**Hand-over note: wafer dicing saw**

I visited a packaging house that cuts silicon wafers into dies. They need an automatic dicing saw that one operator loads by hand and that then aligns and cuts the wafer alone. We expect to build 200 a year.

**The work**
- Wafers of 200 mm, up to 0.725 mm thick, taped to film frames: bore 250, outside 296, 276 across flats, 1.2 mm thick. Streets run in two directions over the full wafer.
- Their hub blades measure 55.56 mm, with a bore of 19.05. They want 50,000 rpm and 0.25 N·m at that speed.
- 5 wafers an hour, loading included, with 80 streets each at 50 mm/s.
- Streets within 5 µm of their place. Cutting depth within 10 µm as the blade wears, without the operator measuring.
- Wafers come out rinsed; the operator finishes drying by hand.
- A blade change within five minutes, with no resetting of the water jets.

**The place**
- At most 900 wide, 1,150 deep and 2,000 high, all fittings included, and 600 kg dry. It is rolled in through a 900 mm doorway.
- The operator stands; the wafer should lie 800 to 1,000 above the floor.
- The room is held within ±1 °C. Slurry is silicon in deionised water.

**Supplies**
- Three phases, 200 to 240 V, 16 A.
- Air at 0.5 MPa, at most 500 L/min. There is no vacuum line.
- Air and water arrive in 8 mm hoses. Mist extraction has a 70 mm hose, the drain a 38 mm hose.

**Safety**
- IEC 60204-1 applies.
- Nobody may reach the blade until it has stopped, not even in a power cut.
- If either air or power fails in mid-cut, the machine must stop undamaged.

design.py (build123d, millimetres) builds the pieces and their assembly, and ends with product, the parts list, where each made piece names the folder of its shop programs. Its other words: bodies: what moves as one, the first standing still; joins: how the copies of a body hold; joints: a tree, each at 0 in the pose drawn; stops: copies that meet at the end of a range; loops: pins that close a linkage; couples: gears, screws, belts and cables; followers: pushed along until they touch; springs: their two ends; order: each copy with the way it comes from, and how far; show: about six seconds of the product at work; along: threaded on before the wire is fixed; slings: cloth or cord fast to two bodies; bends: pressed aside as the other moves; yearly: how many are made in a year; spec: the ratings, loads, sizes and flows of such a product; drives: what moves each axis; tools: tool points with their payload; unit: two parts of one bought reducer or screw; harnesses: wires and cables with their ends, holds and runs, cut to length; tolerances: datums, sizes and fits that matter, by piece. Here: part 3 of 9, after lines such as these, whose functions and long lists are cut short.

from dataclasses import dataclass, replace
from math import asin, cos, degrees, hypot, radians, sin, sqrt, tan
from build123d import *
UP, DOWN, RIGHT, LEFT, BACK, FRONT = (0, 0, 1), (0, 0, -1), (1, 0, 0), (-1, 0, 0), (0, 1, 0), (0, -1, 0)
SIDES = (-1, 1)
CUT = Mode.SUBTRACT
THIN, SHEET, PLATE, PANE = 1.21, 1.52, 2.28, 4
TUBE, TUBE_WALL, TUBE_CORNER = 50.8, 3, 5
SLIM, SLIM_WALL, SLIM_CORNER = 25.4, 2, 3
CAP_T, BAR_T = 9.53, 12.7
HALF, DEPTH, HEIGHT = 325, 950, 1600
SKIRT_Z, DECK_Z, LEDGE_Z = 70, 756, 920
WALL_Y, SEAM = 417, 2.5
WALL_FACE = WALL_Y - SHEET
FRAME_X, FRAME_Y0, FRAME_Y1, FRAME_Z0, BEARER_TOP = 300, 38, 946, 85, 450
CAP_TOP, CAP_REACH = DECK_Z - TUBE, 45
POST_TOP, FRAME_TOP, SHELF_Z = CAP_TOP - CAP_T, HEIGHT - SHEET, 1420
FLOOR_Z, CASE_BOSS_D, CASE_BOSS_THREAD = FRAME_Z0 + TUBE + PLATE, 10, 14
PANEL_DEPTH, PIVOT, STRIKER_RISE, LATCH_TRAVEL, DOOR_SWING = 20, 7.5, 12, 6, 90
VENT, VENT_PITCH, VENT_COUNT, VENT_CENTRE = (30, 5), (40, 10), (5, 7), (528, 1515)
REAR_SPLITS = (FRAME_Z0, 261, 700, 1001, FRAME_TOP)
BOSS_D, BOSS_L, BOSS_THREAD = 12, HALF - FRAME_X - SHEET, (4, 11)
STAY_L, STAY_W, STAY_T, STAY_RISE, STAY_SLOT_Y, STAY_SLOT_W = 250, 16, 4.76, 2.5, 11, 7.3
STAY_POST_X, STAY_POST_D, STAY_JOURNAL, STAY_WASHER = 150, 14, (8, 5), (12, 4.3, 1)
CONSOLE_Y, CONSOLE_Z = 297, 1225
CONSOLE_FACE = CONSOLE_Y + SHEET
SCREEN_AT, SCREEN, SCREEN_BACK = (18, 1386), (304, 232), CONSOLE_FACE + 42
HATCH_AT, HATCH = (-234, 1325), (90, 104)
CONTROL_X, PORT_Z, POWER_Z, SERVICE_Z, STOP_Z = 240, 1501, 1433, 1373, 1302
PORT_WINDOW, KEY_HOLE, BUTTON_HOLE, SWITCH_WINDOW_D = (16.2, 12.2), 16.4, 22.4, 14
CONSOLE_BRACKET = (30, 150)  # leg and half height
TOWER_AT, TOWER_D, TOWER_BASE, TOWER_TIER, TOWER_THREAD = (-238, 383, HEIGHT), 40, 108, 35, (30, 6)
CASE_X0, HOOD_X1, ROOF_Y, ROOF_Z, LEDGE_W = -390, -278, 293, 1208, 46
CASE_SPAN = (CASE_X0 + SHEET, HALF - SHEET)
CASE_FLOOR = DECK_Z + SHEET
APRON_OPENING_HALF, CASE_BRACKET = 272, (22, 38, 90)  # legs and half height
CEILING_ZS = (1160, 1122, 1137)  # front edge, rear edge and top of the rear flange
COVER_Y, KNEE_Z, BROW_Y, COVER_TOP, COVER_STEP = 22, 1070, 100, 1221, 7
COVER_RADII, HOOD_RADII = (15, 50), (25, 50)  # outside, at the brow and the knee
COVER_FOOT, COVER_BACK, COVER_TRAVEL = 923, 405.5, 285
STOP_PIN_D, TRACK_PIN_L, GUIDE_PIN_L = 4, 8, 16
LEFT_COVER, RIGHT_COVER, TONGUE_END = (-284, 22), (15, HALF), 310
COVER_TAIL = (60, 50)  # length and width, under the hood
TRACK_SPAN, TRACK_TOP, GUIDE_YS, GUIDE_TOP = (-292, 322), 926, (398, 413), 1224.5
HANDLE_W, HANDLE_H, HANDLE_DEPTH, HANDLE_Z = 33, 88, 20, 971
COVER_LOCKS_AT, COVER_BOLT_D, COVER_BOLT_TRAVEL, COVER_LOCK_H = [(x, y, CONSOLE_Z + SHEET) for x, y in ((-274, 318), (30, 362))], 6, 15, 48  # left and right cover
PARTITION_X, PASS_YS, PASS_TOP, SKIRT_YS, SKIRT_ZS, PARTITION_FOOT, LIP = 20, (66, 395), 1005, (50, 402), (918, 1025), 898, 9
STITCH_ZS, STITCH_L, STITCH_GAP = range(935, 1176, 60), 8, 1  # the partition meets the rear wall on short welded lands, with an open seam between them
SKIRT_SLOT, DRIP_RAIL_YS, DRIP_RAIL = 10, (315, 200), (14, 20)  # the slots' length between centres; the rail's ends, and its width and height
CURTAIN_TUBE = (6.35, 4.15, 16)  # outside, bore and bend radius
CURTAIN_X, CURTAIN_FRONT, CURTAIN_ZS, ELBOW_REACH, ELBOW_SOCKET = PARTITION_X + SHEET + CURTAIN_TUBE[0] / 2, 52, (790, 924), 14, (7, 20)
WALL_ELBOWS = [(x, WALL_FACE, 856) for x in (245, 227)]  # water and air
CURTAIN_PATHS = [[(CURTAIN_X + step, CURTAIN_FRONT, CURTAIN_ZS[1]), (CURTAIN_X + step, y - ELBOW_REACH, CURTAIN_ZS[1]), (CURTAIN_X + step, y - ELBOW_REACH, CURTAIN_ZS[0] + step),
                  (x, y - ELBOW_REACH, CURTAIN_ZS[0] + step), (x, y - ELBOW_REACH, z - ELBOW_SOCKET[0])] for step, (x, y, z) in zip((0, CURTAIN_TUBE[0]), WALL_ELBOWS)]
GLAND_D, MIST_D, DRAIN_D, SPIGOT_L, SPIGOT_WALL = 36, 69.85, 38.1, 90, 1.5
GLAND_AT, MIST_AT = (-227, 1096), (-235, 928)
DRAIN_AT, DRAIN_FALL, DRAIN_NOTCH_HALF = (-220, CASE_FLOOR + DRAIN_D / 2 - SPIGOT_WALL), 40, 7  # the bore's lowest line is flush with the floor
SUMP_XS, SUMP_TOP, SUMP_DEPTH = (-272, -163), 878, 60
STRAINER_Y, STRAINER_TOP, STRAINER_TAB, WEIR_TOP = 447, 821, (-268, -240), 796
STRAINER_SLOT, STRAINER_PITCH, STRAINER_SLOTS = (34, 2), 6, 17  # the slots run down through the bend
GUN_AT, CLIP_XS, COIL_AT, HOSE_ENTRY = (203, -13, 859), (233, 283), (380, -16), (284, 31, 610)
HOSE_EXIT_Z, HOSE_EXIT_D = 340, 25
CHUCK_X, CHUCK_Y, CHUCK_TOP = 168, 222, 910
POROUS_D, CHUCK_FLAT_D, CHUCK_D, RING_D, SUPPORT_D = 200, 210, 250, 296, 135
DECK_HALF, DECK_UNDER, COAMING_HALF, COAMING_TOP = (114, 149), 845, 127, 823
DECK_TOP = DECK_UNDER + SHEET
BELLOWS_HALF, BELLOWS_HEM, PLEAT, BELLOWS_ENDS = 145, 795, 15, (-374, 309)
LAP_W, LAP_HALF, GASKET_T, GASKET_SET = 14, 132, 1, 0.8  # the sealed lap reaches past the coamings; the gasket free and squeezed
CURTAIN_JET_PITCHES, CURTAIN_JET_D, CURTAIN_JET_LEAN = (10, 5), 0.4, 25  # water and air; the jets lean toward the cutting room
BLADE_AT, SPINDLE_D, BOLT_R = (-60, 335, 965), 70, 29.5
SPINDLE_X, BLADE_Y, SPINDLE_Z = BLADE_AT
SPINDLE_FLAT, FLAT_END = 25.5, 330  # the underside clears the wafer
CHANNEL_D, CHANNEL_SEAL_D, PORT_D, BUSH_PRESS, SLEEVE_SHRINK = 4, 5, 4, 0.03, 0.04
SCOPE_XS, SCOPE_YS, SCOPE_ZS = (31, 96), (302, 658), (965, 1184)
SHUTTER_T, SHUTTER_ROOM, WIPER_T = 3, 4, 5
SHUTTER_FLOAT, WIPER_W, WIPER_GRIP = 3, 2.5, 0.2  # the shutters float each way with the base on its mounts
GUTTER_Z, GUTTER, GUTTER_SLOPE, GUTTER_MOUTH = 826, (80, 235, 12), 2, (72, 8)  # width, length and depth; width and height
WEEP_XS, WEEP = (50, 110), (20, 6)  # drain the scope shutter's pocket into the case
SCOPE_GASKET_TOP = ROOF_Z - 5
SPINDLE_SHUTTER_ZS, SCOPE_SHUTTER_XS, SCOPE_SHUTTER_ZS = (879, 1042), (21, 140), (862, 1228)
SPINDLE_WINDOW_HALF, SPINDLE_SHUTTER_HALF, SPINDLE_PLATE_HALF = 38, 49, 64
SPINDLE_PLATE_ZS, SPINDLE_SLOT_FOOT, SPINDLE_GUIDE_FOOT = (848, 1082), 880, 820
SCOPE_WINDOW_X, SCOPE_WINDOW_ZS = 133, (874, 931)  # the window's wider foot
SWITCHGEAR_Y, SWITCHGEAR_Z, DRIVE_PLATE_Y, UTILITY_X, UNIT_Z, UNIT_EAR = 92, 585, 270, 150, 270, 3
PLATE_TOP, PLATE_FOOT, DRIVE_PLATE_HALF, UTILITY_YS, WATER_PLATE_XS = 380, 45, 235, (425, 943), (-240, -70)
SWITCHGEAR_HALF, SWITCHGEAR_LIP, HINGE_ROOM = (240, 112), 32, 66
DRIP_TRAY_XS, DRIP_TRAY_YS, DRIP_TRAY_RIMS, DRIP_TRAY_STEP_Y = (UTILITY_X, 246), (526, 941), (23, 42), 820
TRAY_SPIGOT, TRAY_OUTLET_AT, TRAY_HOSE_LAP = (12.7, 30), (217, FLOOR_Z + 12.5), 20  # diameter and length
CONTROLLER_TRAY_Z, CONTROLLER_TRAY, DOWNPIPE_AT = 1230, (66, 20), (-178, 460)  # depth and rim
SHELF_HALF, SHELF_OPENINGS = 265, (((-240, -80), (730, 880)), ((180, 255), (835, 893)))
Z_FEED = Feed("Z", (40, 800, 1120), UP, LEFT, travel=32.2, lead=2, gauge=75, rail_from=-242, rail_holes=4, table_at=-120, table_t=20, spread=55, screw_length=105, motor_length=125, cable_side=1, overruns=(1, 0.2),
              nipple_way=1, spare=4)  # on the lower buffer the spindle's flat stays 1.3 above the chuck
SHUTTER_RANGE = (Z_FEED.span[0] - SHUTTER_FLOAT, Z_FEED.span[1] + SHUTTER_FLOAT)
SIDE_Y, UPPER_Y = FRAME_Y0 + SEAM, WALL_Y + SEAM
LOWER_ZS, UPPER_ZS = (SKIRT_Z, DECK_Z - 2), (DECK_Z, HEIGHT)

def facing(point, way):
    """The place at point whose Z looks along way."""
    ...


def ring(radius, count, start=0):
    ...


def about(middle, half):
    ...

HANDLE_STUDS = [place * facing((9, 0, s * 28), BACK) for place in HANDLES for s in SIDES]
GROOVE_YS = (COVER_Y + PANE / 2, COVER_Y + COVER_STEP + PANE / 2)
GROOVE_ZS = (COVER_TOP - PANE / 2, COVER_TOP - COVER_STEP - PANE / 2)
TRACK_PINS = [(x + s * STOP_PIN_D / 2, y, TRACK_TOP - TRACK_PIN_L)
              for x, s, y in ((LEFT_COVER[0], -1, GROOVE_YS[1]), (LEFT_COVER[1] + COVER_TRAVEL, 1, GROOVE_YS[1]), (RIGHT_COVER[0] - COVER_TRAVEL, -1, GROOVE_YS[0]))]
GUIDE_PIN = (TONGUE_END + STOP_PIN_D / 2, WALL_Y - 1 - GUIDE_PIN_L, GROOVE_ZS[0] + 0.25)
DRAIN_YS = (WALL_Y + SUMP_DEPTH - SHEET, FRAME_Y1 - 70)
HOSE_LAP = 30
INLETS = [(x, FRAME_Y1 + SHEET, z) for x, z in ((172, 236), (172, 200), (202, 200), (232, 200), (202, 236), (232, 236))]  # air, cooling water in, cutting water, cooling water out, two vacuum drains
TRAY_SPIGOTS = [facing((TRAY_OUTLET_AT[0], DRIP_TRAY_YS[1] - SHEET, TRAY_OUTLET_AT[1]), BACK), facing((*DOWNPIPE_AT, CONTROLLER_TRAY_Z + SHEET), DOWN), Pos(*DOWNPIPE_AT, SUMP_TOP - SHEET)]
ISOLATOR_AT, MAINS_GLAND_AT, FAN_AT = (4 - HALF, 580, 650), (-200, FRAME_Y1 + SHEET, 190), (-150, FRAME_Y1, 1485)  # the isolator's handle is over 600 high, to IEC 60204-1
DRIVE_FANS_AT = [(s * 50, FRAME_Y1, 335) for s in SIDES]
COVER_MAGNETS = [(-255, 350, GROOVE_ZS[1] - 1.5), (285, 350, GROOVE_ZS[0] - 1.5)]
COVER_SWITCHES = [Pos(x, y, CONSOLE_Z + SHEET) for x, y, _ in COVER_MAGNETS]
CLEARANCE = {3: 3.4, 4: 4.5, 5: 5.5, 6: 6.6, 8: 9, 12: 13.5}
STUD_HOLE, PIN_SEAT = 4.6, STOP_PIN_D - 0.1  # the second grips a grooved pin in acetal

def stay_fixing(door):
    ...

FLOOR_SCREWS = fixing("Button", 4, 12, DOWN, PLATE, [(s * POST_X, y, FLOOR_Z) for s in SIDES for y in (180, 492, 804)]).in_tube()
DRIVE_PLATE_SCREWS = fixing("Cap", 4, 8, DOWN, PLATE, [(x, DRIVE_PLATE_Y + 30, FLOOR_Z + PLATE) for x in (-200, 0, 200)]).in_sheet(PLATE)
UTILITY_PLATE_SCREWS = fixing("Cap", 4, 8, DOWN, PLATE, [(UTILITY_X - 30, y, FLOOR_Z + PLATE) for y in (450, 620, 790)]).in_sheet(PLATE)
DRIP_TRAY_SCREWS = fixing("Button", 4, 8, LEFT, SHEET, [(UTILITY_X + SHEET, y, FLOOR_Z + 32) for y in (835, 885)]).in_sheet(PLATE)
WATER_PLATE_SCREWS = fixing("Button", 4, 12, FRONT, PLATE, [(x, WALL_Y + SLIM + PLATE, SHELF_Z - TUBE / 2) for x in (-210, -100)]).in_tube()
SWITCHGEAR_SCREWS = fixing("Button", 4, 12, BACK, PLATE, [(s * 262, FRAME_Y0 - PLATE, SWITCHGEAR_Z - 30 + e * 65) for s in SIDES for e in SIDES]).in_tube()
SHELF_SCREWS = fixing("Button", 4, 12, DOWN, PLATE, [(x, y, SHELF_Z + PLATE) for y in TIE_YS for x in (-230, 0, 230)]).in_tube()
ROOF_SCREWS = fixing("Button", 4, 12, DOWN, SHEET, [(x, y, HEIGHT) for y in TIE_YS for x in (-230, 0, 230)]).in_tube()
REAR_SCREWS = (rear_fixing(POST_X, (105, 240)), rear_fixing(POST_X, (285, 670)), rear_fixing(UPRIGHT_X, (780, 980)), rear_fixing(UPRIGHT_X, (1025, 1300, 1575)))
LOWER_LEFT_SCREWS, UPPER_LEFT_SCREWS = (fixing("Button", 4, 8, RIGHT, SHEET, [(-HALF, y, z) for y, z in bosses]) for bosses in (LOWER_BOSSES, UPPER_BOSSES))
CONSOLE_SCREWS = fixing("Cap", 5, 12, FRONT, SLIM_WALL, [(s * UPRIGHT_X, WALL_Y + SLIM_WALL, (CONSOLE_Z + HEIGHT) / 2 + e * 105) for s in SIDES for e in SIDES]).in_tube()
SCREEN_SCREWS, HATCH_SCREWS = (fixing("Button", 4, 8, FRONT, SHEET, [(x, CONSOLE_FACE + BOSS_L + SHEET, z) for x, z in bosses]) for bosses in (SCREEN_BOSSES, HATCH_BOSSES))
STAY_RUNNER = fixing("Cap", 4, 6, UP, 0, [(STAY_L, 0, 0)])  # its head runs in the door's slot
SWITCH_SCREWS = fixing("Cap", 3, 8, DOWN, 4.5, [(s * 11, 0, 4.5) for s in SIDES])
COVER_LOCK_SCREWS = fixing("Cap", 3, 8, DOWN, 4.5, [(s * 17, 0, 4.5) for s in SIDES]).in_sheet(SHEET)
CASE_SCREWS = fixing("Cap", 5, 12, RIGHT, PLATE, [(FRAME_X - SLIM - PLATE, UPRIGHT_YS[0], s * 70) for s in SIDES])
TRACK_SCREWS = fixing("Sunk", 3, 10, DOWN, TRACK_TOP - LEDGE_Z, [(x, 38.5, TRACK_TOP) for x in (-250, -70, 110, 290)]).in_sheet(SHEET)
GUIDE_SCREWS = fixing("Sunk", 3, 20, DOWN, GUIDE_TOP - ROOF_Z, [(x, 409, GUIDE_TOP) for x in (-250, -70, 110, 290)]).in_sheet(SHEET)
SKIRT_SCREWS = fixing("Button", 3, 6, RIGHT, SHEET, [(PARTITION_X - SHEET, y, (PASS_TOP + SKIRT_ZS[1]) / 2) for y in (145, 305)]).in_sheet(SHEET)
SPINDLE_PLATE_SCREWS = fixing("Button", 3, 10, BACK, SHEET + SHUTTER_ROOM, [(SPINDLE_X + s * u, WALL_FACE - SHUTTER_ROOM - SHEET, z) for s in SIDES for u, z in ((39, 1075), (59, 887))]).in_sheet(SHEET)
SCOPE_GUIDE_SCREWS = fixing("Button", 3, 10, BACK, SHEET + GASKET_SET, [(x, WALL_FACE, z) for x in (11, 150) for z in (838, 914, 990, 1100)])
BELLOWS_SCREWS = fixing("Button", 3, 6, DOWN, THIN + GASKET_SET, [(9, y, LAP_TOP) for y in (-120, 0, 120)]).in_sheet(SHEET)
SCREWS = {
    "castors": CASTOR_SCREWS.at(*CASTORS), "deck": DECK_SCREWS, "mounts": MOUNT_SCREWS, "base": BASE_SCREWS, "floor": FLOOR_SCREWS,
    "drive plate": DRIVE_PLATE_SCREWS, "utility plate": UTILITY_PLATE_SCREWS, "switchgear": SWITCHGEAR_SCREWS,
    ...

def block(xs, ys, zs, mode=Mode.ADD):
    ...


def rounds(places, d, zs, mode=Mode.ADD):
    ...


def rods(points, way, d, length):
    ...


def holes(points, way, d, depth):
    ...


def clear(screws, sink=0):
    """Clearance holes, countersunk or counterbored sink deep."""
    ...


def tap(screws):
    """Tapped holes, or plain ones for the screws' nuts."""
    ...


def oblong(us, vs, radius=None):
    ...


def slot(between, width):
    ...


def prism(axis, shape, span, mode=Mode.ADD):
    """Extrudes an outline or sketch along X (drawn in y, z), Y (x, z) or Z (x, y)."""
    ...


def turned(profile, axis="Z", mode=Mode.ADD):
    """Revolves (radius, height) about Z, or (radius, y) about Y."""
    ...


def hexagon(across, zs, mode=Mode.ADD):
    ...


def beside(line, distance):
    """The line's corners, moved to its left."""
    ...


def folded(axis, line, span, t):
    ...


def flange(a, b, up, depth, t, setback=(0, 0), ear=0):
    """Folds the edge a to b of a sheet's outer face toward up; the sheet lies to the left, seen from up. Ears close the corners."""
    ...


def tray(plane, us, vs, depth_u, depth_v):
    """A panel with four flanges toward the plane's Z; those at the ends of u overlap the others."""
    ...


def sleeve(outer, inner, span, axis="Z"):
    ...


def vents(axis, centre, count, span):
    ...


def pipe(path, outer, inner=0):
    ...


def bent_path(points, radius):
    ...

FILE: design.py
def make_hinge_lug():
    with BuildPart() as p:
        prism("Z", [(SHEET, SHEET, 2), (26, SHEET), (26, 6), (15, 17), (SHEET, 17)], (0, CAP_T))
        holes([(PIVOT, PIVOT, 0)], UP, 5.2, CAP_T)
    return p.part


def make_door_stay():
    with BuildPart() as p:
        prism("Z", Pos(STAY_L / 2, 0) * Rot(0, 0, 90) * slot(STAY_L, STAY_W), (0, STAY_T))
        holes([(0, 0, 0)], UP, STAY_JOURNAL[0] + 0.3, STAY_T)
        tap(STAY_RUNNER)
    return p.part


def make_stay_post(door):
    (_, collar), (d, length), bore = door.stay_post, STAY_JOURNAL, CLEARANCE[stay_fixing(door).d]
    with BuildPart() as p:
        sleeve(STAY_POST_D, bore, (0, collar))
        sleeve(d, bore, (collar, collar + length))
    return p.part


def make_latch():
    with BuildPart() as p:
        prism("Y", oblong(about(0, 11), about(0, 22.5), 2), (-1.5, 0))
        block(about(0, 9), (0, 7), about(0, 20))
        prism("Z", [(-9.6, SHEET + 0.05), (9.6, SHEET + 0.05), (9, 6), (-9, 6)], about(0, 8))
        block(about(0, 7), (-1.5, 4), (-17, 6), CUT)
        block(about(0, 3), (4, 7), (-14, 2), CUT)
        block(about(0, 7), (-1.5, -0.5), (10, 19), CUT)
    return p.part


def make_latch_slide():
    with BuildPart() as p:
        prism("X", [(3.9, -10.8), (3.9, 5.8), (1.5, 5.8), (0.5, -6), (-2.5, -8), (-2.5, -10.8)], about(0, 6.8))
        block(about(0, 2.8), (3.9, 7.1), (-7.8, 1.8))
        prism("X", [(7.1, -12), (13, -12), (13, 13), (10.1, 13), (10.1, 2), (7.1, 2)], about(0, 8))
        block(about(0, 2.1), (10, 13), (STRIKER_RISE - 2.2, 13), CUT)
    return p.part


def make_striker(door):
    with BuildPart() as p:
        turned([(0, 7), (2.5, 7), (4, 8.5), (4, 10), (2, 10), (2, 13.5), (5, 13.5), (5, door.frame_y), (0, door.frame_y)], "Y")
        holes([(0, door.frame_y, 0)], FRONT, 5, 8)
    return p.part


def make_guard_switch():
    with BuildPart() as p:
        prism("Z", oblong(about(0, 18), about(0, 13), 3), (0, 13))
        clear(SWITCH_SCREWS, sink=9)
    return p.part


def make_switch_actuator():
    with BuildPart() as p:
        prism("Z", oblong(about(0, 18), about(0, 13), 3), (-8, 0))
    return p.part


def make_lower_left_panel():
    with BuildPart() as p:
        tray(Plane.YZ.offset(-HALF), (SIDE_Y, DEPTH), LOWER_ZS, PANEL_DEPTH, PANEL_DEPTH)
        holes([(-HALF, *ISOLATOR_AT[1:])], RIGHT, 56, SHEET)
        clear(LOWER_LEFT_SCREWS)
    return p.part


def make_isolator_bracket():
    """Hangs from the left deck rail, so that the panel comes off over the isolator's handle and leaves its wires alone."""
    (x, y, z), rail, step = ISOLATOR_AT, -FRAME_X - PLATE, CAP_TOP - 5
    with BuildPart() as p:
        folded("Y", [(rail, DECK_Z - 12), (rail, step), (x, step), (x, z - 35)], about(y, 40), PLATE)
        holes([ISOLATOR_AT], RIGHT, BUTTON_HOLE, PLATE)
    return p.part


def make_upper_left_panel():
    with BuildPart() as p:
        tray(Plane.YZ.offset(-HALF), (UPPER_Y, DEPTH), UPPER_ZS, PANEL_DEPTH, PANEL_DEPTH)
        vents("X", VENT_CENTRE, VENT_COUNT, (-HALF, SHEET - HALF))
        clear(UPPER_LEFT_SCREWS)
    return p.part


def make_roof():
    with BuildPart() as p:
        prism("Z", oblong(about(0, HALF - PANEL_DEPTH - 2.5), (WALL_Y + 1, FRAME_Y1 + SHEET), 2), (FRAME_TOP, HEIGHT))
        clear(ROOF_SCREWS)
    return p.part


def rear_panel(row):
    """The back is closed by four flat sheets."""
    prism("Y", oblong(about(0, FRAME_X + 2), (REAR_SPLITS[row] + 1, REAR_SPLITS[row + 1] - 1), 2), (FRAME_Y1, FRAME_Y1 + SHEET))
    clear(REAR_SCREWS[row])


def make_inlet_panel():
    with BuildPart() as p:
        rear_panel(0)
        holes(INLETS, FRONT, 16.4, SHEET)
        rounds(TRAY_SPIGOTS[:1], TRAY_SPIGOT[0] + 3, (0, TRAY_SPIGOT[1]), CUT)
        holes([MAINS_GLAND_AT], FRONT, BUTTON_HOLE, SHEET)
    return p.part


def make_lower_rear_panel():
    with BuildPart() as p:
        rear_panel(1)
        for x, y, z in DRIVE_FANS_AT:
            vents("Y", (x, z), (2, 7), (y, y + SHEET))
        clear(SCREWS["drive fans"])
    return p.part


def make_duct_panel():
    with BuildPart() as p:
        rear_panel(2)
        for (x, z), d in ((MIST_AT, MIST_D), ((DRAIN_AT[0], DRAIN_AT[1] - DRAIN_FALL), DRAIN_D)):
            holes([(x, FRAME_Y1, z)], BACK, d + 0.1, SHEET)
    return p.part


def make_upper_rear_panel():
    with BuildPart() as p:
        rear_panel(3)
        vents("Y", FAN_AT[::2], (2, 7), (FRAME_Y1, FRAME_Y1 + SHEET))
        clear(SCREWS["fan"])
    return p.part


# Console

def make_console():
    with BuildPart() as p:
        tray(Plane((0, CONSOLE_Y, 0), LEFT, BACK), about(0, HALF), (CONSOLE_Z, HEIGHT), WALL_Y - CONSOLE_Y, WALL_Y - CONSOLE_Y)
        for (x, z), (width, height) in ((SCREEN_AT, SCREEN), (HATCH_AT, HATCH), ((CONTROL_X, PORT_Z), PORT_WINDOW)):
            block(about(x, width / 2), (CONSOLE_Y, CONSOLE_Y + SHEET), about(z, height / 2), CUT)
        holes([(CONTROL_X, CONSOLE_Y, POWER_Z)], BACK, KEY_HOLE, SHEET)
        holes([(CONTROL_X, CONSOLE_Y, z) for z in (SERVICE_Z, STOP_Z)], BACK, BUTTON_HOLE, SHEET)
        holes([TOWER_AT], DOWN, BUTTON_HOLE, SHEET)
        rounds(COVER_SWITCHES, SWITCH_WINDOW_D, (-SHEET, 0), CUT)  # the interlocks look down at the covers' magnets
        holes(COVER_LOCKS_AT, DOWN, COVER_BOLT_D + 1, SHEET)
        for key in ("cover switches", "cover lock"):
            tap(SCREWS[key])
    return p.part


def make_console_bracket():
    with BuildPart() as p:
        folded("Z", [(HALF - SHEET, WALL_Y - CONSOLE_BRACKET[0]), (HALF - SHEET, WALL_Y), (FRAME_X - SLIM, WALL_Y)], about(0, CONSOLE_BRACKET[1]), PLATE)
        tap(CONSOLE_SCREWS.at(Pos(0, 0, -(CONSOLE_Z + HEIGHT) / 2)))
    return p.part


def make_hatch_plate():
    """Blanks the opening for flow meters; its two ears lie on bosses."""
    (x, z), lap, ear_reach, ear_half = HATCH_AT, 8, 20, 12
    (left, right), zs, ear = about(x, HATCH[0] / 2 + lap + 3 * SHEET), about(z, HATCH[1] / 2 + lap), CONSOLE_FACE + BOSS_L
    with BuildPart() as p:
        prism("Y", oblong(about(x, HATCH[0] / 2 + lap), zs, 3), (CONSOLE_FACE, CONSOLE_FACE + SHEET))
        folded("Z", [(left - ear_reach, ear), (left, ear), (left, CONSOLE_FACE), (right, CONSOLE_FACE), (right, ear), (right + ear_reach, ear)], about(z, ear_half), SHEET)
        clear(HATCH_SCREWS)
    return p.part


def make_touch_screen():
    (x, z), ear = SCREEN_AT, CONSOLE_FACE + BOSS_L
    with BuildPart() as p:
        prism("Y", oblong(about(x, 166), about(z, 130), 4), (CONSOLE_FACE, ear))
        prism("Y", oblong(about(x, 130), about(z, 148), 4), (ear, ear + SHEET))
        prism("Y", oblong(about(x, 110), about(z, 80), 4), (ear, SCREEN_BACK))
        clear(SCREEN_SCREWS)
    return p.part


def make_usb_port():
    with BuildPart() as p:
        prism("Z", oblong(about(0, 9.5), about(0, 7.5), 1), (0, 1.5))
        block(about(0, 8), about(0, 6), (-22, 0))
        prism("Y", [(-8.6, -SHEET - 0.05), (8.6, -SHEET - 0.05), (8, -7), (-8, -7)], about(0, 3))
        block(about(0, 6.3), about(0, 3.5), (-9, 1.5), CUT)
        block(about(0, 5.5), (0, 1.8), (-9, 0))
    return p.part


def make_key_switch(bezel, thread):
    with BuildPart() as p:
        turned([(0, -42), (thread / 2 - 1, -42), (thread / 2 - 1, -14), (thread / 2, -14), (thread / 2, 0), (bezel / 2, 0), (bezel / 2, 3), (bezel / 2 - 2, 5), (thread / 2 - 1, 5), (thread / 2 - 2, 8), (0, 8)])
        block(about(0, 1.05), about(0, 3.55), (-8, 8), CUT)
    return p.part


def make_key():
    with BuildPart() as p:
        prism("X", [(-3.5, -8, 2), (3.5, -8, 2), (3.5, 9), (10, 13, 3), (10, 29, 6), (-10, 29, 6), (-10, 13, 3), (-3.5, 9)], about(0, 1))
        holes([(-1, 0, 24)], RIGHT, 5, 2)
    return p.part


def make_key_ring():
    with BuildPart() as p:
        Torus(6.5, 0.6)
    return p.part


def make_stop_switch():
    with BuildPart() as p:
        turned([(0, -48), (10, -48), (10, -14), (11, -14), (11, 1), (15, 1), (15, 10), (8, 10), (8, 4), (0, 4)])
    return p.part


def make_stop_button():
    with BuildPart() as p:
        turned([(0, 8), (7.9, 8), (7.9, 14), (17, 14), (20, 17), (20, 29, 3), (10, 31.5), (0, 32)])
        holes([(x, y, 19) for x, y in ring(22, 12)], UP, 6, 14)
    return p.part


def make_signal_tower():
    with BuildPart() as p:
        turned([(6, -12), (11, -12), (11, 0), (TOWER_D / 2, 0), (TOWER_D / 2, TOWER_BASE), (0, TOWER_BASE), (0, 20), (6, 20)])
        holes([(0, 0, TOWER_BASE)], DOWN, TOWER_THREAD[0], TOWER_THREAD[1] + 2)
    return p.part


def make_tower_lamp(topmost=False):
    """Each tier screws into the one below."""
    (d, length), r = TOWER_THREAD, TOWER_D / 2
    with BuildPart() as p:
        turned([(0, -length), (d / 2, -length), (d / 2, 0), (r - 1, 0), (r, 1.5), (r, TOWER_TIER - 1.5), (r - 1, TOWER_TIER), (0, TOWER_TIER)])
        if not topmost:
            holes([(0, 0, TOWER_TIER)], DOWN, d, length + 2)
    return p.part


# Water case: welded stainless sheet

def cover_line(inset, foot, back, radii=COVER_RADII):
    """The covers' sloped section, from the back over the brow and down the front."""
    _, brow, knee, _ = beside([(WALL_Y, COVER_TOP), (BROW_Y, COVER_TOP), (COVER_Y, KNEE_Z), (COVER_Y, LEDGE_Z)], inset)
    return [(back, brow[1]), (*brow, radii[0] - inset), (*knee, radii[1] - inset), (knee[0], foot)]


def make_apron():
    with BuildPart() as p:
        folded("X", [(LEDGE_W, LEDGE_Z), (0, LEDGE_Z), (0, DECK_Z), (WALL_FACE, DECK_Z)], CASE_SPAN, SHEET)
        prism("Z", oblong(about(0, APRON_OPENING_HALF), about(CHUCK_Y, COAMING_HALF - 6), 10), (DECK_Z, CASE_FLOOR), CUT)
        holes(TRACK_PINS, UP, STOP_PIN_D + 0.2, TRACK_PIN_L)  # the ledge backs the covers' stops
        tap(TRACK_SCREWS)
    return p.part


def make_rear_wall():
    wall, half, (sill, step) = (WALL_FACE, WALL_Y), SPINDLE_WINDOW_HALF, SCOPE_WINDOW_ZS
    left, right, top, pocket = SCOPE_XS[0] - SHUTTER_FLOAT, SCOPE_XS[1] + SHUTTER_FLOAT, SCOPE_ZS[1] + SHUTTER_RANGE[1], SCOPE_SHUTTER_ZS[0] + SHUTTER_RANGE[0]
    with BuildPart() as p:
        folded("X", [(WALL_Y, DECK_Z), (WALL_Y, ROOF_Z), (ROOF_Y, ROOF_Z)], CASE_SPAN, SHEET)
        prism("Y", oblong(about(SPINDLE_X, half), (SPINDLE_Z + Z_FEED.span[0] - half, SPINDLE_Z + Z_FEED.span[1] + half), half - 2), wall, CUT)
        prism("Y", [(left, sill), (SCOPE_WINDOW_X, sill), (SCOPE_WINDOW_X, step), (right, step), (right, top), (left, top)], wall, CUT)
        prism("Y", oblong(SUMP_XS, (DECK_Z - 5, SUMP_TOP)), wall, CUT)
        prism("Y", oblong(about(SPINDLE_X, GUTTER_MOUTH[0] / 2), (GUTTER_Z + SHEET, GUTTER_Z + SHEET + GUTTER_MOUTH[1]), 1), wall, CUT)
        for x in WEEP_XS:
            prism("Y", oblong(about(x, WEEP[0] / 2), (pocket - 1, pocket - 1 + WEEP[1]), 1), wall, CUT)
        for (x, z), d in ((MIST_AT, MIST_D + 0.1), (GLAND_AT, GLAND_D), *[(point[::2], 12.2) for point in WALL_ELBOWS]):
            holes([(x, WALL_FACE, z)], BACK, d, SHEET)
        for screws in (SPINDLE_PLATE_SCREWS, GUIDE_SCREWS):
            tap(screws)
        clear(SCOPE_GUIDE_SCREWS)
    return p.part


def make_case_bracket():
    x, (foot, leg, half) = FRAME_X - SLIM, CASE_BRACKET
    with BuildPart() as p:
        folded("Z", [(x - foot, WALL_Y), (x, WALL_Y), (x, WALL_Y + leg)], about(0, half), PLATE)
        clear(CASE_SCREWS)
    return p.part


def make_right_wall():
    with BuildPart() as p:
        prism("X", [(0, DECK_Z, 2 * SHEET), (WALL_Y, DECK_Z), (WALL_Y, ROOF_Z, 2 * SHEET), (ROOF_Y, ROOF_Z), (ROOF_Y, LEDGE_Z), (0, LEDGE_Z, 2 * SHEET)], (HALF - SHEET, HALF))
        flange((HALF, LEDGE_W, LEDGE_Z), (HALF, ROOF_Y + 2 * SHEET, LEDGE_Z), LEFT, LIP, SHEET, (2, 14))
        flange((HALF, ROOF_Y, LEDGE_Z), (HALF, ROOF_Y, ROOF_Z), LEFT, LIP, SHEET, (12, 2))
    return p.part


def make_left_wall():
    back, *slope = cover_line(0, LEDGE_Z, WALL_Y, HOOD_RADII)
    with BuildPart() as p:
        prism("X", [(0, DECK_Z, 2 * SHEET), (WALL_Y, DECK_Z), (*back, 2 * SHEET), *slope, (0, LEDGE_Z, 2 * SHEET)], (CASE_X0, CASE_SPAN[0]))
    return p.part


def make_left_hood():
    with BuildPart() as p:
        folded("X", [(WALL_Y, ROOF_Z), *cover_line(0, LEDGE_Z, WALL_Y, HOOD_RADII)], (CASE_SPAN[0], HOOD_X1), SHEET)
        block((TRACK_SPAN[0] - 1, HOOD_X1), (GUIDE_YS[0] - 1, WALL_Y), (ROOF_Z, COVER_TOP), CUT)
        block((TRACK_SPAN[0] - 1, HOOD_X1), about(COVER_Y, 3), (LEDGE_Z, TRACK_TOP + 0.5), CUT)
    return p.part


def make_ceiling():
    with BuildPart() as p:
        folded("X", [(ROOF_Y, ROOF_Z - SHEET), *zip((ROOF_Y, WALL_FACE, WALL_FACE), CEILING_ZS)], (CASE_SPAN[0], PARTITION_X), THIN)
    return p.part

def make_partition():
    """Parts the cutting room from the loading room; the chuck passes under its skirt."""
    back, brow, knee, foot = (corner[:2] for corner in cover_line(COVER_TOP - ROOF_Z + SHEET, TRACK_TOP + 2, WALL_FACE))
    (front, rear), ledge = PASS_YS, LEDGE_W + 2
    lower_edge = [(ledge, foot[1]), (ledge, SKIRT_ZS[0]), (front, SKIRT_ZS[0]), (front, PASS_TOP, 5), (rear, PASS_TOP, 5), (rear, PARTITION_FOOT), (WALL_FACE, PARTITION_FOOT)]
    with BuildPart() as p:
        prism("X", [(*back, 2), brow, knee, foot, *lower_edge], (PARTITION_X, PARTITION_X + SHEET))
        flange((PARTITION_X, *brow), (PARTITION_X, *knee), RIGHT, LIP, SHEET, (3, 1.5))
        flange((PARTITION_X, *knee), (PARTITION_X, *foot), RIGHT, LIP, SHEET, (1.5, 0))
        for lower, upper in zip(STITCH_ZS, STITCH_ZS[1:]):
            block(about(PARTITION_X, SHEET), about(WALL_FACE, STITCH_GAP), (lower + STITCH_L / 2, upper - STITCH_L / 2), CUT)
        tap(SKIRT_SCREWS)
    return p.part


def make_partition_skirt():
    with BuildPart() as p:
        folded("Y", [(PARTITION_X - LIP - 1, SKIRT_ZS[0]), (PARTITION_X, SKIRT_ZS[0]), (PARTITION_X, SKIRT_ZS[1])], SKIRT_YS, SHEET)
        for _, y, z in (place.position for place in SKIRT_SCREWS.places):
            prism("X", Pos(y, z) * slot(SKIRT_SLOT, CLEARANCE[SKIRT_SCREWS.d]), (PARTITION_X - SHEET, PARTITION_X), CUT)
    return p.part


def make_drip_rail():
    """An angle on the partition that carries the ceiling's slope forward, and turns the spray down before it reaches the covers' seam."""
    (width, height), (rear, front) = DRIP_RAIL, DRIP_RAIL_YS
    with BuildPart() as p:
        folded("Y", [(0, -height), (0, 0), (-width, 0)], (front - rear, 0), THIN)
    return p.part


def curtain_jets(k):
    (x, _, z), lean = CURTAIN_PATHS[k][0], radians(CURTAIN_JET_LEAN)
    return [facing((x, CHUCK_Y + y, z), (-sin(lean), 0, -cos(lean))) for y in range(-POROUS_D // 2, POROUS_D // 2 + 1, CURTAIN_JET_PITCHES[k])]


def curtain(k):
    pipe(bent_path(CURTAIN_PATHS[k], CURTAIN_TUBE[2]), *CURTAIN_TUBE[:2])
    rounds(curtain_jets(k), CURTAIN_JET_D, (0, CURTAIN_TUBE[0]), CUT)


def make_curtain_pipe():
    """Rinses the wafer as it leaves the cutting room."""
    with BuildPart() as p:
        curtain(0)
    return p.part


def make_air_curtain_pipe():
    """Blows the wafer dry before it reaches the microscope."""
    with BuildPart() as p:
        curtain(1)
    return p.part


def make_wall_elbow():
    """Takes a hose behind the wall and a curtain pipe from below."""
    corner, (floor, mouth) = Pos(0, -ELBOW_REACH), ELBOW_SOCKET
    with BuildPart() as p:
        prism("Y", ring(8, 6), (-4, 0))
        rods([(0, 16, 0)], FRONT, 12, 16 + ELBOW_REACH)
        prism("X", oblong(about(-ELBOW_REACH, 6.5), about(0, 6.5), 2), about(0, 6.5))
        rounds([corner], 11, (-mouth, 0))
        holes([(0, 16, 0)], FRONT, 6, 12)
        holes([(0, 16, 0)], FRONT, PORT_D, 18 + ELBOW_REACH)
        rounds([corner], 3.5, (-floor, 0), CUT)
        rounds([corner], CURTAIN_TUBE[0] - 0.09, (-mouth, -floor), CUT)
    return p.part


def make_coaming():
    with BuildPart() as p:
        folded("X", [(COAMING_HALF, CASE_FLOOR), (COAMING_HALF, COAMING_TOP), (COAMING_HALF - 12, COAMING_TOP)], about(0, (BELLOWS_ENDS[1] - BELLOWS_ENDS[0]) / 2), SHEET)
    return p.part


def make_end_plate():
    with BuildPart() as p:
        folded("Y", [(LAP_W, DECK_TOP), (0, DECK_TOP), (0, CASE_FLOOR)], about(0, BELLOWS_HALF), SHEET)
        tap(BELLOWS_SCREWS)
    return p.part


def make_sump():
    x0, x1 = SUMP_XS[0] - SHEET, SUMP_XS[1] + SHEET
    with BuildPart() as p:
        folded("Z", [(x1, WALL_Y), (x1, WALL_Y + SUMP_DEPTH), (x0, WALL_Y + SUMP_DEPTH), (x0, WALL_Y)], (DECK_Z, SUMP_TOP), SHEET)
        holes([(DRAIN_AT[0], DRAIN_YS[0], DRAIN_AT[1])], BACK, DRAIN_D + 0.1, SHEET)
        block(about(DRAIN_AT[0], DRAIN_NOTCH_HALF), (DRAIN_YS[0], DRAIN_YS[0] + SHEET), (DECK_Z, DRAIN_AT[1]), CUT)
    return p.part


def make_sump_plate():
    with BuildPart() as p:
        prism("Z", [(SUMP_XS[0], WALL_FACE), (SUMP_XS[1], WALL_FACE), (SUMP_XS[1], DRAIN_YS[0], 2), (SUMP_XS[0], DRAIN_YS[0], 2)], (0, SHEET))
    return p.part


def make_sump_lid():
    with BuildPart() as p:
        add(make_sump_plate())
        holes([(*DOWNPIPE_AT, 0)], UP, TRAY_SPIGOT[0] + 0.1, SHEET)
    return p.part


def make_strainer():
    """Stands before the drain and keeps loose dies out of it; it lifts out by its tab."""
    xs = (SUMP_XS[0] + 1, SUMP_XS[1] - 1)
    with BuildPart() as p:
        folded("X", [(STRAINER_Y - 26, CASE_FLOOR), (STRAINER_Y, CASE_FLOOR), (STRAINER_Y, STRAINER_TOP), (STRAINER_Y - 20, STRAINER_TOP)], xs, THIN)
        for beside_tab in zip(xs, STRAINER_TAB):
            block(beside_tab, (WALL_Y, STRAINER_Y), (WEIR_TOP, STRAINER_TOP), CUT)
        with BuildSketch(Plane((sum(xs) / 2, STRAINER_Y, CASE_FLOOR), RIGHT, FRONT)):
            with GridLocations(STRAINER_PITCH, 0, STRAINER_SLOTS, 1):
                SlotOverall(2 * STRAINER_SLOT[0], STRAINER_SLOT[1], rotation=90)
        extrude(amount=STRAINER_PITCH, mode=CUT)
    return p.part


def make_mist_spigot():
    with BuildPart() as p:
        sleeve(MIST_D, MIST_D - 2 * SPIGOT_WALL, (0, SPIGOT_L))
    return p.part


def make_drain_spigot():
    with BuildPart() as p:
        sleeve(DRAIN_D, DRAIN_D - 2 * SPIGOT_WALL, (0, SPIGOT_L))
    return p.part


def make_duct_hose(d, ys):
    with BuildPart() as p:
        sleeve(d + 5, d - 0.4, (0, ys[1] - ys[0] - SPIGOT_L + 2 * HOSE_LAP))
    return p.part


def make_drain_hose():
    """Falls from the sump to the rear panel."""
    length, straight = DRAIN_YS[1] - DRAIN_YS[0] - SPIGOT_L + 2 * HOSE_LAP, 2 * HOSE_LAP
    with BuildPart() as p:
        pipe(bent_path([(0, 0, 0), (0, 0, straight), (0, DRAIN_FALL, length - straight), (0, DRAIN_FALL, length)], 200), DRAIN_D + 5, DRAIN_D - 0.4)
    return p.part


def make_hose_clip(d):
    with BuildPart() as p:
        sleeve(d + 6.4, d + 5, (0, 9))
        block((d / 2 + 2.8, d / 2 + 11), about(0, 7), (0, 9))
    return p.part


def make_hose_gland():
    with BuildPart() as p:
        turned([(14, -16), (21, -16, 2), (22, -4), (26, -4, 1), (26, 0), (18, 0), (18, SHEET), (20, SHEET), (17, 7), (14, 7)], "Y")
    return p.part


def make_spindle_plate():
    y = WALL_FACE - SHUTTER_ROOM
    half = SPINDLE_WINDOW_HALF + SHUTTER_FLOAT
    (x0, x1), top = about(SPINDLE_X, half), SPINDLE_Z + SPINDLE_D / 2 + SHUTTER_RANGE[1]
    with BuildPart() as p:
        prism("Y", oblong(about(SPINDLE_X, SPINDLE_PLATE_HALF), SPINDLE_PLATE_ZS, 2), (y - SHEET, y))
        prism("Y", [(x0, SPINDLE_SLOT_FOOT, 9), (x1, SPINDLE_SLOT_FOOT, 9), (x1, top, half - 0.5), (x0, top, half - 0.5)], (y - SHEET, y), CUT)
        clear(SPINDLE_PLATE_SCREWS)
    return p.part


def make_spindle_shutter_guide():
    ys, low = (WALL_FACE - SHUTTER_ROOM, WALL_FACE), SPINDLE_SHUTTER_ZS[0] + SHUTTER_RANGE[0]
    with BuildPart() as p:
        prism("Y", oblong(about(SPINDLE_X, SPINDLE_PLATE_HALF), (SPINDLE_GUIDE_FOOT, SPINDLE_PLATE_ZS[1]), 2), ys)
        block(about(SPINDLE_X, SPINDLE_SHUTTER_HALF + SHUTTER_FLOAT), ys, (low, SPINDLE_SHUTTER_ZS[1] + SHUTTER_RANGE[1]), CUT)
        block(about(SPINDLE_X, SPINDLE_SHUTTER_HALF - 5), ys, (SPINDLE_GUIDE_FOOT, low), CUT)
        clear(SPINDLE_PLATE_SCREWS)
    return p.part


def make_spindle_shutter():
    with BuildPart() as p:
        prism("Y", oblong(about(SPINDLE_X, SPINDLE_SHUTTER_HALF), SPINDLE_SHUTTER_ZS, 1), about(WALL_FACE - SHUTTER_ROOM / 2, SHUTTER_T / 2))
        with BuildSketch(Plane((SPINDLE_X, WALL_FACE, SPINDLE_Z), RIGHT, FRONT)):
            Circle(SPINDLE_D / 2 + 0.3)
            with Locations((0, -SPINDLE_FLAT - 0.3)):
                Rectangle(SPINDLE_D, SPINDLE_D, align=(Align.CENTER, Align.MAX), mode=CUT)
        extrude(amount=SHUTTER_ROOM, mode=CUT)
    return p.part


def make_spindle_wiper():
    """A rubber ring on the shutter that hugs the spindle all round, its flat too, and strips the slurry off as it draws back."""
    with BuildPart() as p:
        for margin, mode in ((WIPER_W, Mode.ADD), (-WIPER_GRIP, CUT)):
            with BuildSketch(Plane.XZ):
                Circle(SPINDLE_D / 2 + margin)
                with Locations((0, -SPINDLE_FLAT - margin)):
                    Rectangle(SPINDLE_D, SPINDLE_D, align=(Align.CENTER, Align.MAX), mode=CUT)
            extrude(amount=WIPER_T, mode=mode)
    return p.part


def make_spindle_gutter():
    """Roofs the Y rail under the spindle's wetted length, and leads drips back through the wall."""
    width, length, depth = GUTTER
    rim = [(x, y, 0) for x, y in oblong(about(0, width / 2), (0, length))]
    with BuildPart() as p:
        block(about(0, width / 2), (0, length), (0, SHEET))
        flange(rim[1], rim[2], UP, depth, SHEET, (0.4, 2 * SHEET))
        flange(rim[2], rim[3], UP, depth, SHEET, (2 * SHEET, 2 * SHEET), 2 * SHEET)
        flange(rim[3], rim[0], UP, depth, SHEET, (2 * SHEET, 0.4))
    return p.part


def scope_guide_frame(ys):
    (x0, x1), (z0, z1) = SCOPE_SHUTTER_XS, SCOPE_SHUTTER_ZS
    prism("Y", oblong((x0 - 16, x1 + 16), (z0 + SHUTTER_RANGE[0] - 7, z1 + SHUTTER_RANGE[1] + 7), 4), ys)
    prism("Y", oblong((x0 - SHUTTER_FLOAT, x1 + SHUTTER_FLOAT), (z0 + SHUTTER_RANGE[0], z1 + SHUTTER_RANGE[1]), 4), (WALL_Y, WALL_Y + SHUTTER_ROOM), CUT)


def make_scope_guide_gasket():
    """A U under the guide's foot and sides. It ends above the window, just below the wall's bend."""
    ys, (x0, x1) = (WALL_Y, WALL_Y + GASKET_T), SCOPE_SHUTTER_XS
    with BuildPart() as p:
        scope_guide_frame(ys)
        block((x0 - 20, x1 + 20), ys, (SCOPE_GASKET_TOP, HEIGHT), CUT)
        rounds(SCOPE_GUIDE_SCREWS.places, CLEARANCE[SCOPE_GUIDE_SCREWS.d], (-SCOPE_GUIDE_SCREWS.length, 0), CUT)
    return p.part


def make_scope_shutter_guide():
    (x0, x1), (z0, _), ys = SCOPE_SHUTTER_XS, SCOPE_SHUTTER_ZS, (WALL_Y + GASKET_SET, WALL_Y + GASKET_SET + 10)
    with BuildPart() as p:
        scope_guide_frame(ys)
        prism("Y", oblong((x0 + 6, x1 - 6), (SCOPE_WINDOW_ZS[0], SCOPE_ZS[1] + SHUTTER_RANGE[1] + 2), 4), ys, CUT)
        rounds(SCOPE_GUIDE_SCREWS.places, SCOPE_GUIDE_SCREWS.d, (-13, 0), CUT)
    return p.part


def make_scope_shutter():
    ys = about(WALL_Y + SHUTTER_ROOM / 2, SHUTTER_T / 2)
    with BuildPart() as p:
        prism("Y", oblong(SCOPE_SHUTTER_XS, SCOPE_SHUTTER_ZS, 5), ys)
        block((SCOPE_XS[0] - 0.5, SCOPE_XS[1] + 0.5), ys, (SCOPE_ZS[0] - 0.5, SCOPE_ZS[1]), CUT)
    return p.part


# Sliding covers

def make_cover_track():
    with BuildPart() as p:
        block(TRACK_SPAN, (COVER_Y - 3, LEDGE_W - 2), (LEDGE_Z, TRACK_TOP))
        for y in GROOVE_YS:
            block(TRACK_SPAN, about(y, PANE / 2 + 0.3), (COVER_FOOT, TRACK_TOP), CUT)
        holes(TRACK_PINS, UP, PIN_SEAT, TRACK_PIN_L)
        clear(TRACK_SCREWS)
    return p.part


def make_cover_guide():
    with BuildPart() as p:
        block(TRACK_SPAN, (GUIDE_YS[0], WALL_Y - 1), (ROOF_Z, GUIDE_TOP))
        for z in GROOVE_ZS:
            block(TRACK_SPAN, (GUIDE_YS[0], COVER_BACK + 0.5), (z - PANE / 2, z + PANE / 2 + 0.5), CUT)
        holes([GUIDE_PIN], BACK, PIN_SEAT, GUIDE_PIN_L)
        clear(GUIDE_SCREWS)
    return p.part


def make_left_cover():
    """Its tail holds the bolt up until the magnet is far out of its switch's range, so that only a shut cover reads locked."""
    (length, width), edge, top = COVER_TAIL, LEFT_COVER[0], COVER_TOP - COVER_STEP
    front, back = about(COVER_LOCKS_AT[0][1], width / 2)
    with BuildPart() as p:
        folded("X", cover_line(COVER_STEP, COVER_FOOT, COVER_BACK), LEFT_COVER, PANE)
        prism("Z", [(edge, front - 10), (edge - 10, front, 10), (edge - length, front, 8), (edge - length, back, 8), (edge - 10, back, 10), (edge, back + 10)], (top - PANE, top))
        rounds(HANDLE_STUDS[:2], STUD_HOLE, (0, PANE), CUT)
        rounds([Pos(COVER_MAGNETS[0])], 10.1, about(0, PANE), CUT)
        holes(COVER_LOCKS_AT[:1], DOWN, COVER_BOLT_D + 1, 2 * COVER_BOLT_TRAVEL)
    return p.part


def make_right_cover():
    with BuildPart() as p:
        folded("X", cover_line(0, COVER_FOOT, COVER_BACK), RIGHT_COVER, PANE)
        block((TONGUE_END, HALF), (GUIDE_YS[0] - 1, COVER_BACK), (COVER_TOP - PANE, COVER_TOP), CUT)
        rounds(HANDLE_STUDS[2:], STUD_HOLE, (0, PANE), CUT)
        rounds([Pos(COVER_MAGNETS[1])], 10.1, about(0, PANE), CUT)
        holes(COVER_LOCKS_AT[1:], DOWN, COVER_BOLT_D + 1, 2 * COVER_BOLT_TRAVEL)
    return p.part


def make_cover_end():
    back, brow, knee, foot = cover_line(PANE, TRACK_TOP + 0.5, ROOF_Y - 1.5)
    with BuildPart() as p:
        prism("X", [back, brow, knee, foot, (LEDGE_W, foot[1]), (LEDGE_W, LEDGE_Z + 2), (back[0], LEDGE_Z + 2)], (HALF - PANE, HALF))
    return p.part


def make_cover_lock():
    """Its spring shoots the bolt through a shut cover, and only current draws it back; two contacts prove the bolt home."""
    with BuildPart() as p:
        prism("Z", oblong(about(0, 22), about(0, 10), 3), (0, COVER_LOCK_SCREWS.grip))
        prism("Z", oblong(about(0, 11), about(0, 10), 2), (0, COVER_LOCK_H))
        holes([(0, 0, 0)], UP, COVER_BOLT_D + 0.1, 2 * COVER_BOLT_TRAVEL)
        clear(COVER_LOCK_SCREWS)
    return p.part


def make_cover_bolt():
    r = COVER_BOLT_D / 2
    with BuildPart() as p:
        turned([(0, -SHEET), (r - 1, -SHEET), (r, 1 - SHEET), (r, 2 * COVER_BOLT_TRAVEL), (0, 2 * COVER_BOLT_TRAVEL)])
    return p.part


def make_handle():
    with BuildPart() as p:
        folded("Z", [(20, 0), (0, 0), (0, -HANDLE_DEPTH), (HANDLE_W, -HANDLE_DEPTH)], about(0, HANDLE_H / 2), SHEET)
    return p.part


# Blow gun

def make_gun_clip():
    y = GUN_AT[1]
    with BuildPart() as p:
        prism("X", [(0, -12), (0, 21), (-8, 21, 2), (-8, 11), (-3, 11), (-3, -12)], about(0, 14))
        rods([(-5, y, 0)], RIGHT, 22, 10)
        holes([(-14, y, 0)], RIGHT, 18, 28)
        block(about(0, 5), (y - 6, y + 4), (0, 11), CUT)
    return p.part


def make_blow_gun():
    with BuildPart() as p:
        rods([(0, 0, 0)], RIGHT, 18, 108)
        rods([(7, 0, 0)], UP, 12, 11)
    return p.part


def make_gun_valve():
    with BuildPart() as p:
        hexagon(14, (0, 11))
        turned([(0, 11), (4, 11), (4, 14), (7, 14), (7, 18, 2), (0, 18)])
        rods([(0, 0, 6)], LEFT, 9, 14)
    return p.part


def make_gun_nozzle():
    with BuildPart() as p:
        pipe(bent_path([(0, 0, 0), (-42, 0, 0), (-86, 0, -22)], 120), 6, 3)
    return p.part


def make_coiled_hose():
    (x, y), (_, entry_y, entry_z) = COIL_AT, HOSE_ENTRY
    lead = [(GUN_AT[0] + 108, *GUN_AT[1:]), (GUN_AT[0] + 120, *GUN_AT[1:])]
    droop = [(350, -14, 845), (372, y, 803), (388, y, 756), (394, y + 15, 718)]
    coil = Pos(x, y, entry_z + 10) * Rot(0, 0, 90) * Helix(9, 72, 22, lefthand=True)
    tail = [(HALF + 8, entry_y, entry_z), (HOSE_ENTRY[0] + 4, entry_y, entry_z)]
    with BuildPart() as p:
        with BuildLine(mode=Mode.PRIVATE) as path:
            Line(*lead)
            Spline(lead[1], *droop, coil @ 1, tangents=(RIGHT, -(coil % 1)))
            add(coil)
            Spline(coil @ 0, tail[0], tangents=(-(coil % 0), LEFT))
            Line(*tail)
        pipe(path.wire(), 6, 4)
    return p.part


def make_post_grommet():
    r = HOSE_EXIT_D / 2
    with BuildPart() as p:
        turned(oblong((r - 2, r + 2), (-TUBE_WALL - 2, 2), 1.5))
        turned(oblong((r, r + 2), (-TUBE_WALL, 0)), mode=CUT)
    return p.part


def make_gun_union():
    with BuildPart() as p:
        rods([(0, -7, 0)], BACK, 14, 14)
        rods([(0, 7, 0)], BACK, 10, 8)
        rods([(0, 0, 0)], RIGHT, 12, 18)
        holes([(4, 0, 0)], RIGHT, 6, 14)
        holes([(0, 0, 0)], RIGHT, 3, 4)
        holes([(0, -2, 0)], BACK, 6, 17)
    return p.part


# Electrics and utilities

def make_floor_pan():
    with BuildPart() as p:
        prism("Z", oblong(about(0, FRAME_X - 10), (FRAME_Y0 + TUBE + 6, FRAME_Y1 - TUBE - 6), 3), (FLOOR_Z - PLATE, FLOOR_Z))
        vents("Z", (0, 200), (10, 5), (FLOOR_Z - PLATE, FLOOR_Z))
        clear(FLOOR_SCREWS)
        for key in ("drive plate", "utility plate", "floor units", "side duct"):
            tap(SCREWS[key])
    return p.part


def make_drive_plate():
    with BuildPart() as p:
        folded("X", [(DRIVE_PLATE_Y, PLATE_TOP), (DRIVE_PLATE_Y, FLOOR_Z), (DRIVE_PLATE_Y + PLATE_FOOT, FLOOR_Z)], about(0, DRIVE_PLATE_HALF), PLATE)
        clear(DRIVE_PLATE_SCREWS)
        tap(SCREWS["drive units"])
    return p.part


def make_utility_plate():
    """Runs back to the inlet panel, and so walls the water off from the mains gear."""
    with BuildPart() as p:
        folded("Y", [(UTILITY_X - PLATE_FOOT, FLOOR_Z), (UTILITY_X, FLOOR_Z), (UTILITY_X, PLATE_TOP)], UTILITY_YS, PLATE)
        clear(UTILITY_PLATE_SCREWS)
        tap(SCREWS["utility units"])
        tap(DRIP_TRAY_SCREWS)
    return p.part


def make_drip_tray():
    """Lies under the water inlets and valves, its corners welded shut. A leak wets the sensor on its floor, then runs out by the spigot."""
    low, high = DRIP_TRAY_RIMS
    rim = [(x, y, FLOOR_Z) for x, y in oblong(DRIP_TRAY_XS, DRIP_TRAY_YS)]
    with BuildPart() as p:
        block(DRIP_TRAY_XS, DRIP_TRAY_YS, (FLOOR_Z, FLOOR_Z + SHEET))
        for k, depth in enumerate((low, low, low, high)):
            flange(rim[k], rim[(k + 1) % 4], UP, depth, SHEET, (2 * SHEET, 2 * SHEET), 2 * SHEET if k % 2 else SHEET - 0.25)
        block(DRIP_TRAY_XS, (DRIP_TRAY_YS[0], DRIP_TRAY_STEP_Y), (FLOOR_Z + low, FLOOR_Z + high), CUT)
        rounds(TRAY_SPIGOTS[:1], TRAY_SPIGOT[0] + 0.1, (0, SHEET), CUT)
        clear(DRIP_TRAY_SCREWS)
    return p.part


def make_controller_tray():
    """Hangs under the flow controllers, its corners welded shut, and drains into the sump."""
    front, (depth, rim) = WALL_Y + SLIM + PLATE, CONTROLLER_TRAY
    with BuildPart() as p:
        tray(Plane.XY.offset(CONTROLLER_TRAY_Z), (WATER_PLATE_XS[0] - 5, WATER_PLATE_XS[1] + 5), (front, front + depth), rim, rim)
        rounds(TRAY_SPIGOTS[1:2], TRAY_SPIGOT[0] + 0.1, (0, SHEET), CUT)
    return p.part


def make_tray_spigot():
    d, length = TRAY_SPIGOT
    with BuildPart() as p:
        sleeve(d, d - 2 * SPIGOT_WALL, (0, length))
    return p.part


def make_tray_hose():
    d, length = TRAY_SPIGOT
    with BuildPart() as p:
        sleeve(d + 4, d - 0.4, (0, TRAY_SPIGOTS[1].position.Z - TRAY_SPIGOTS[2].position.Z - 2 * (length - TRAY_HOSE_LAP)))
    return p.part


def make_water_plate():
    with BuildPart() as p:
        prism("Y", oblong(WATER_PLATE_XS, (CONTROLLER_TRAY_Z + 8, SHELF_Z - 8), 3), (WALL_Y + SLIM, WALL_Y + SLIM + PLATE))
        clear(WATER_PLATE_SCREWS)
        tap(SCREWS["water units"])
    return p.part


def make_switchgear_plate():
    lip, (u, v) = FRAME_Y0 - PLATE, SWITCHGEAR_HALF
    edge, top = u + SWITCHGEAR_LIP, SWITCHGEAR_Z + v
    with BuildPart() as p:
        folded("Z", [(-edge, lip), (-u, lip), (-u, SWITCHGEAR_Y), (u, SWITCHGEAR_Y), (u, lip), (edge, lip)], about(SWITCHGEAR_Z, v), PLATE)
        for s in SIDES:
            block(about(s * edge, SWITCHGEAR_LIP + 20), (0, SWITCHGEAR_Y + 2 * PLATE), (top - HINGE_ROOM, top), CUT)  # room for the door's hinge
        clear(SWITCHGEAR_SCREWS)
        for key in ("din rail", "ducts"):
            tap(SCREWS[key])
    return p.part


def make_shelf():
    with BuildPart() as p:
        prism("Z", oblong(about(0, SHELF_HALF), (WALL_Y + 2, FRAME_Y1 - 2), 3), (SHELF_Z, SHELF_Z + PLATE))
        for xs, ys in SHELF_OPENINGS:
            prism("Z", oblong(xs, ys, 15), (SHELF_Z, SHELF_Z + PLATE), CUT)
        clear(SHELF_SCREWS)
        clear(SCREWS["riser heads"])
        clear(SCREWS["shelf looms"])
        tap(SCREWS["shelf units"])
        rounds(SCREWS["board"].places, 4.2, (-12, 0), CUT)
    return p.part
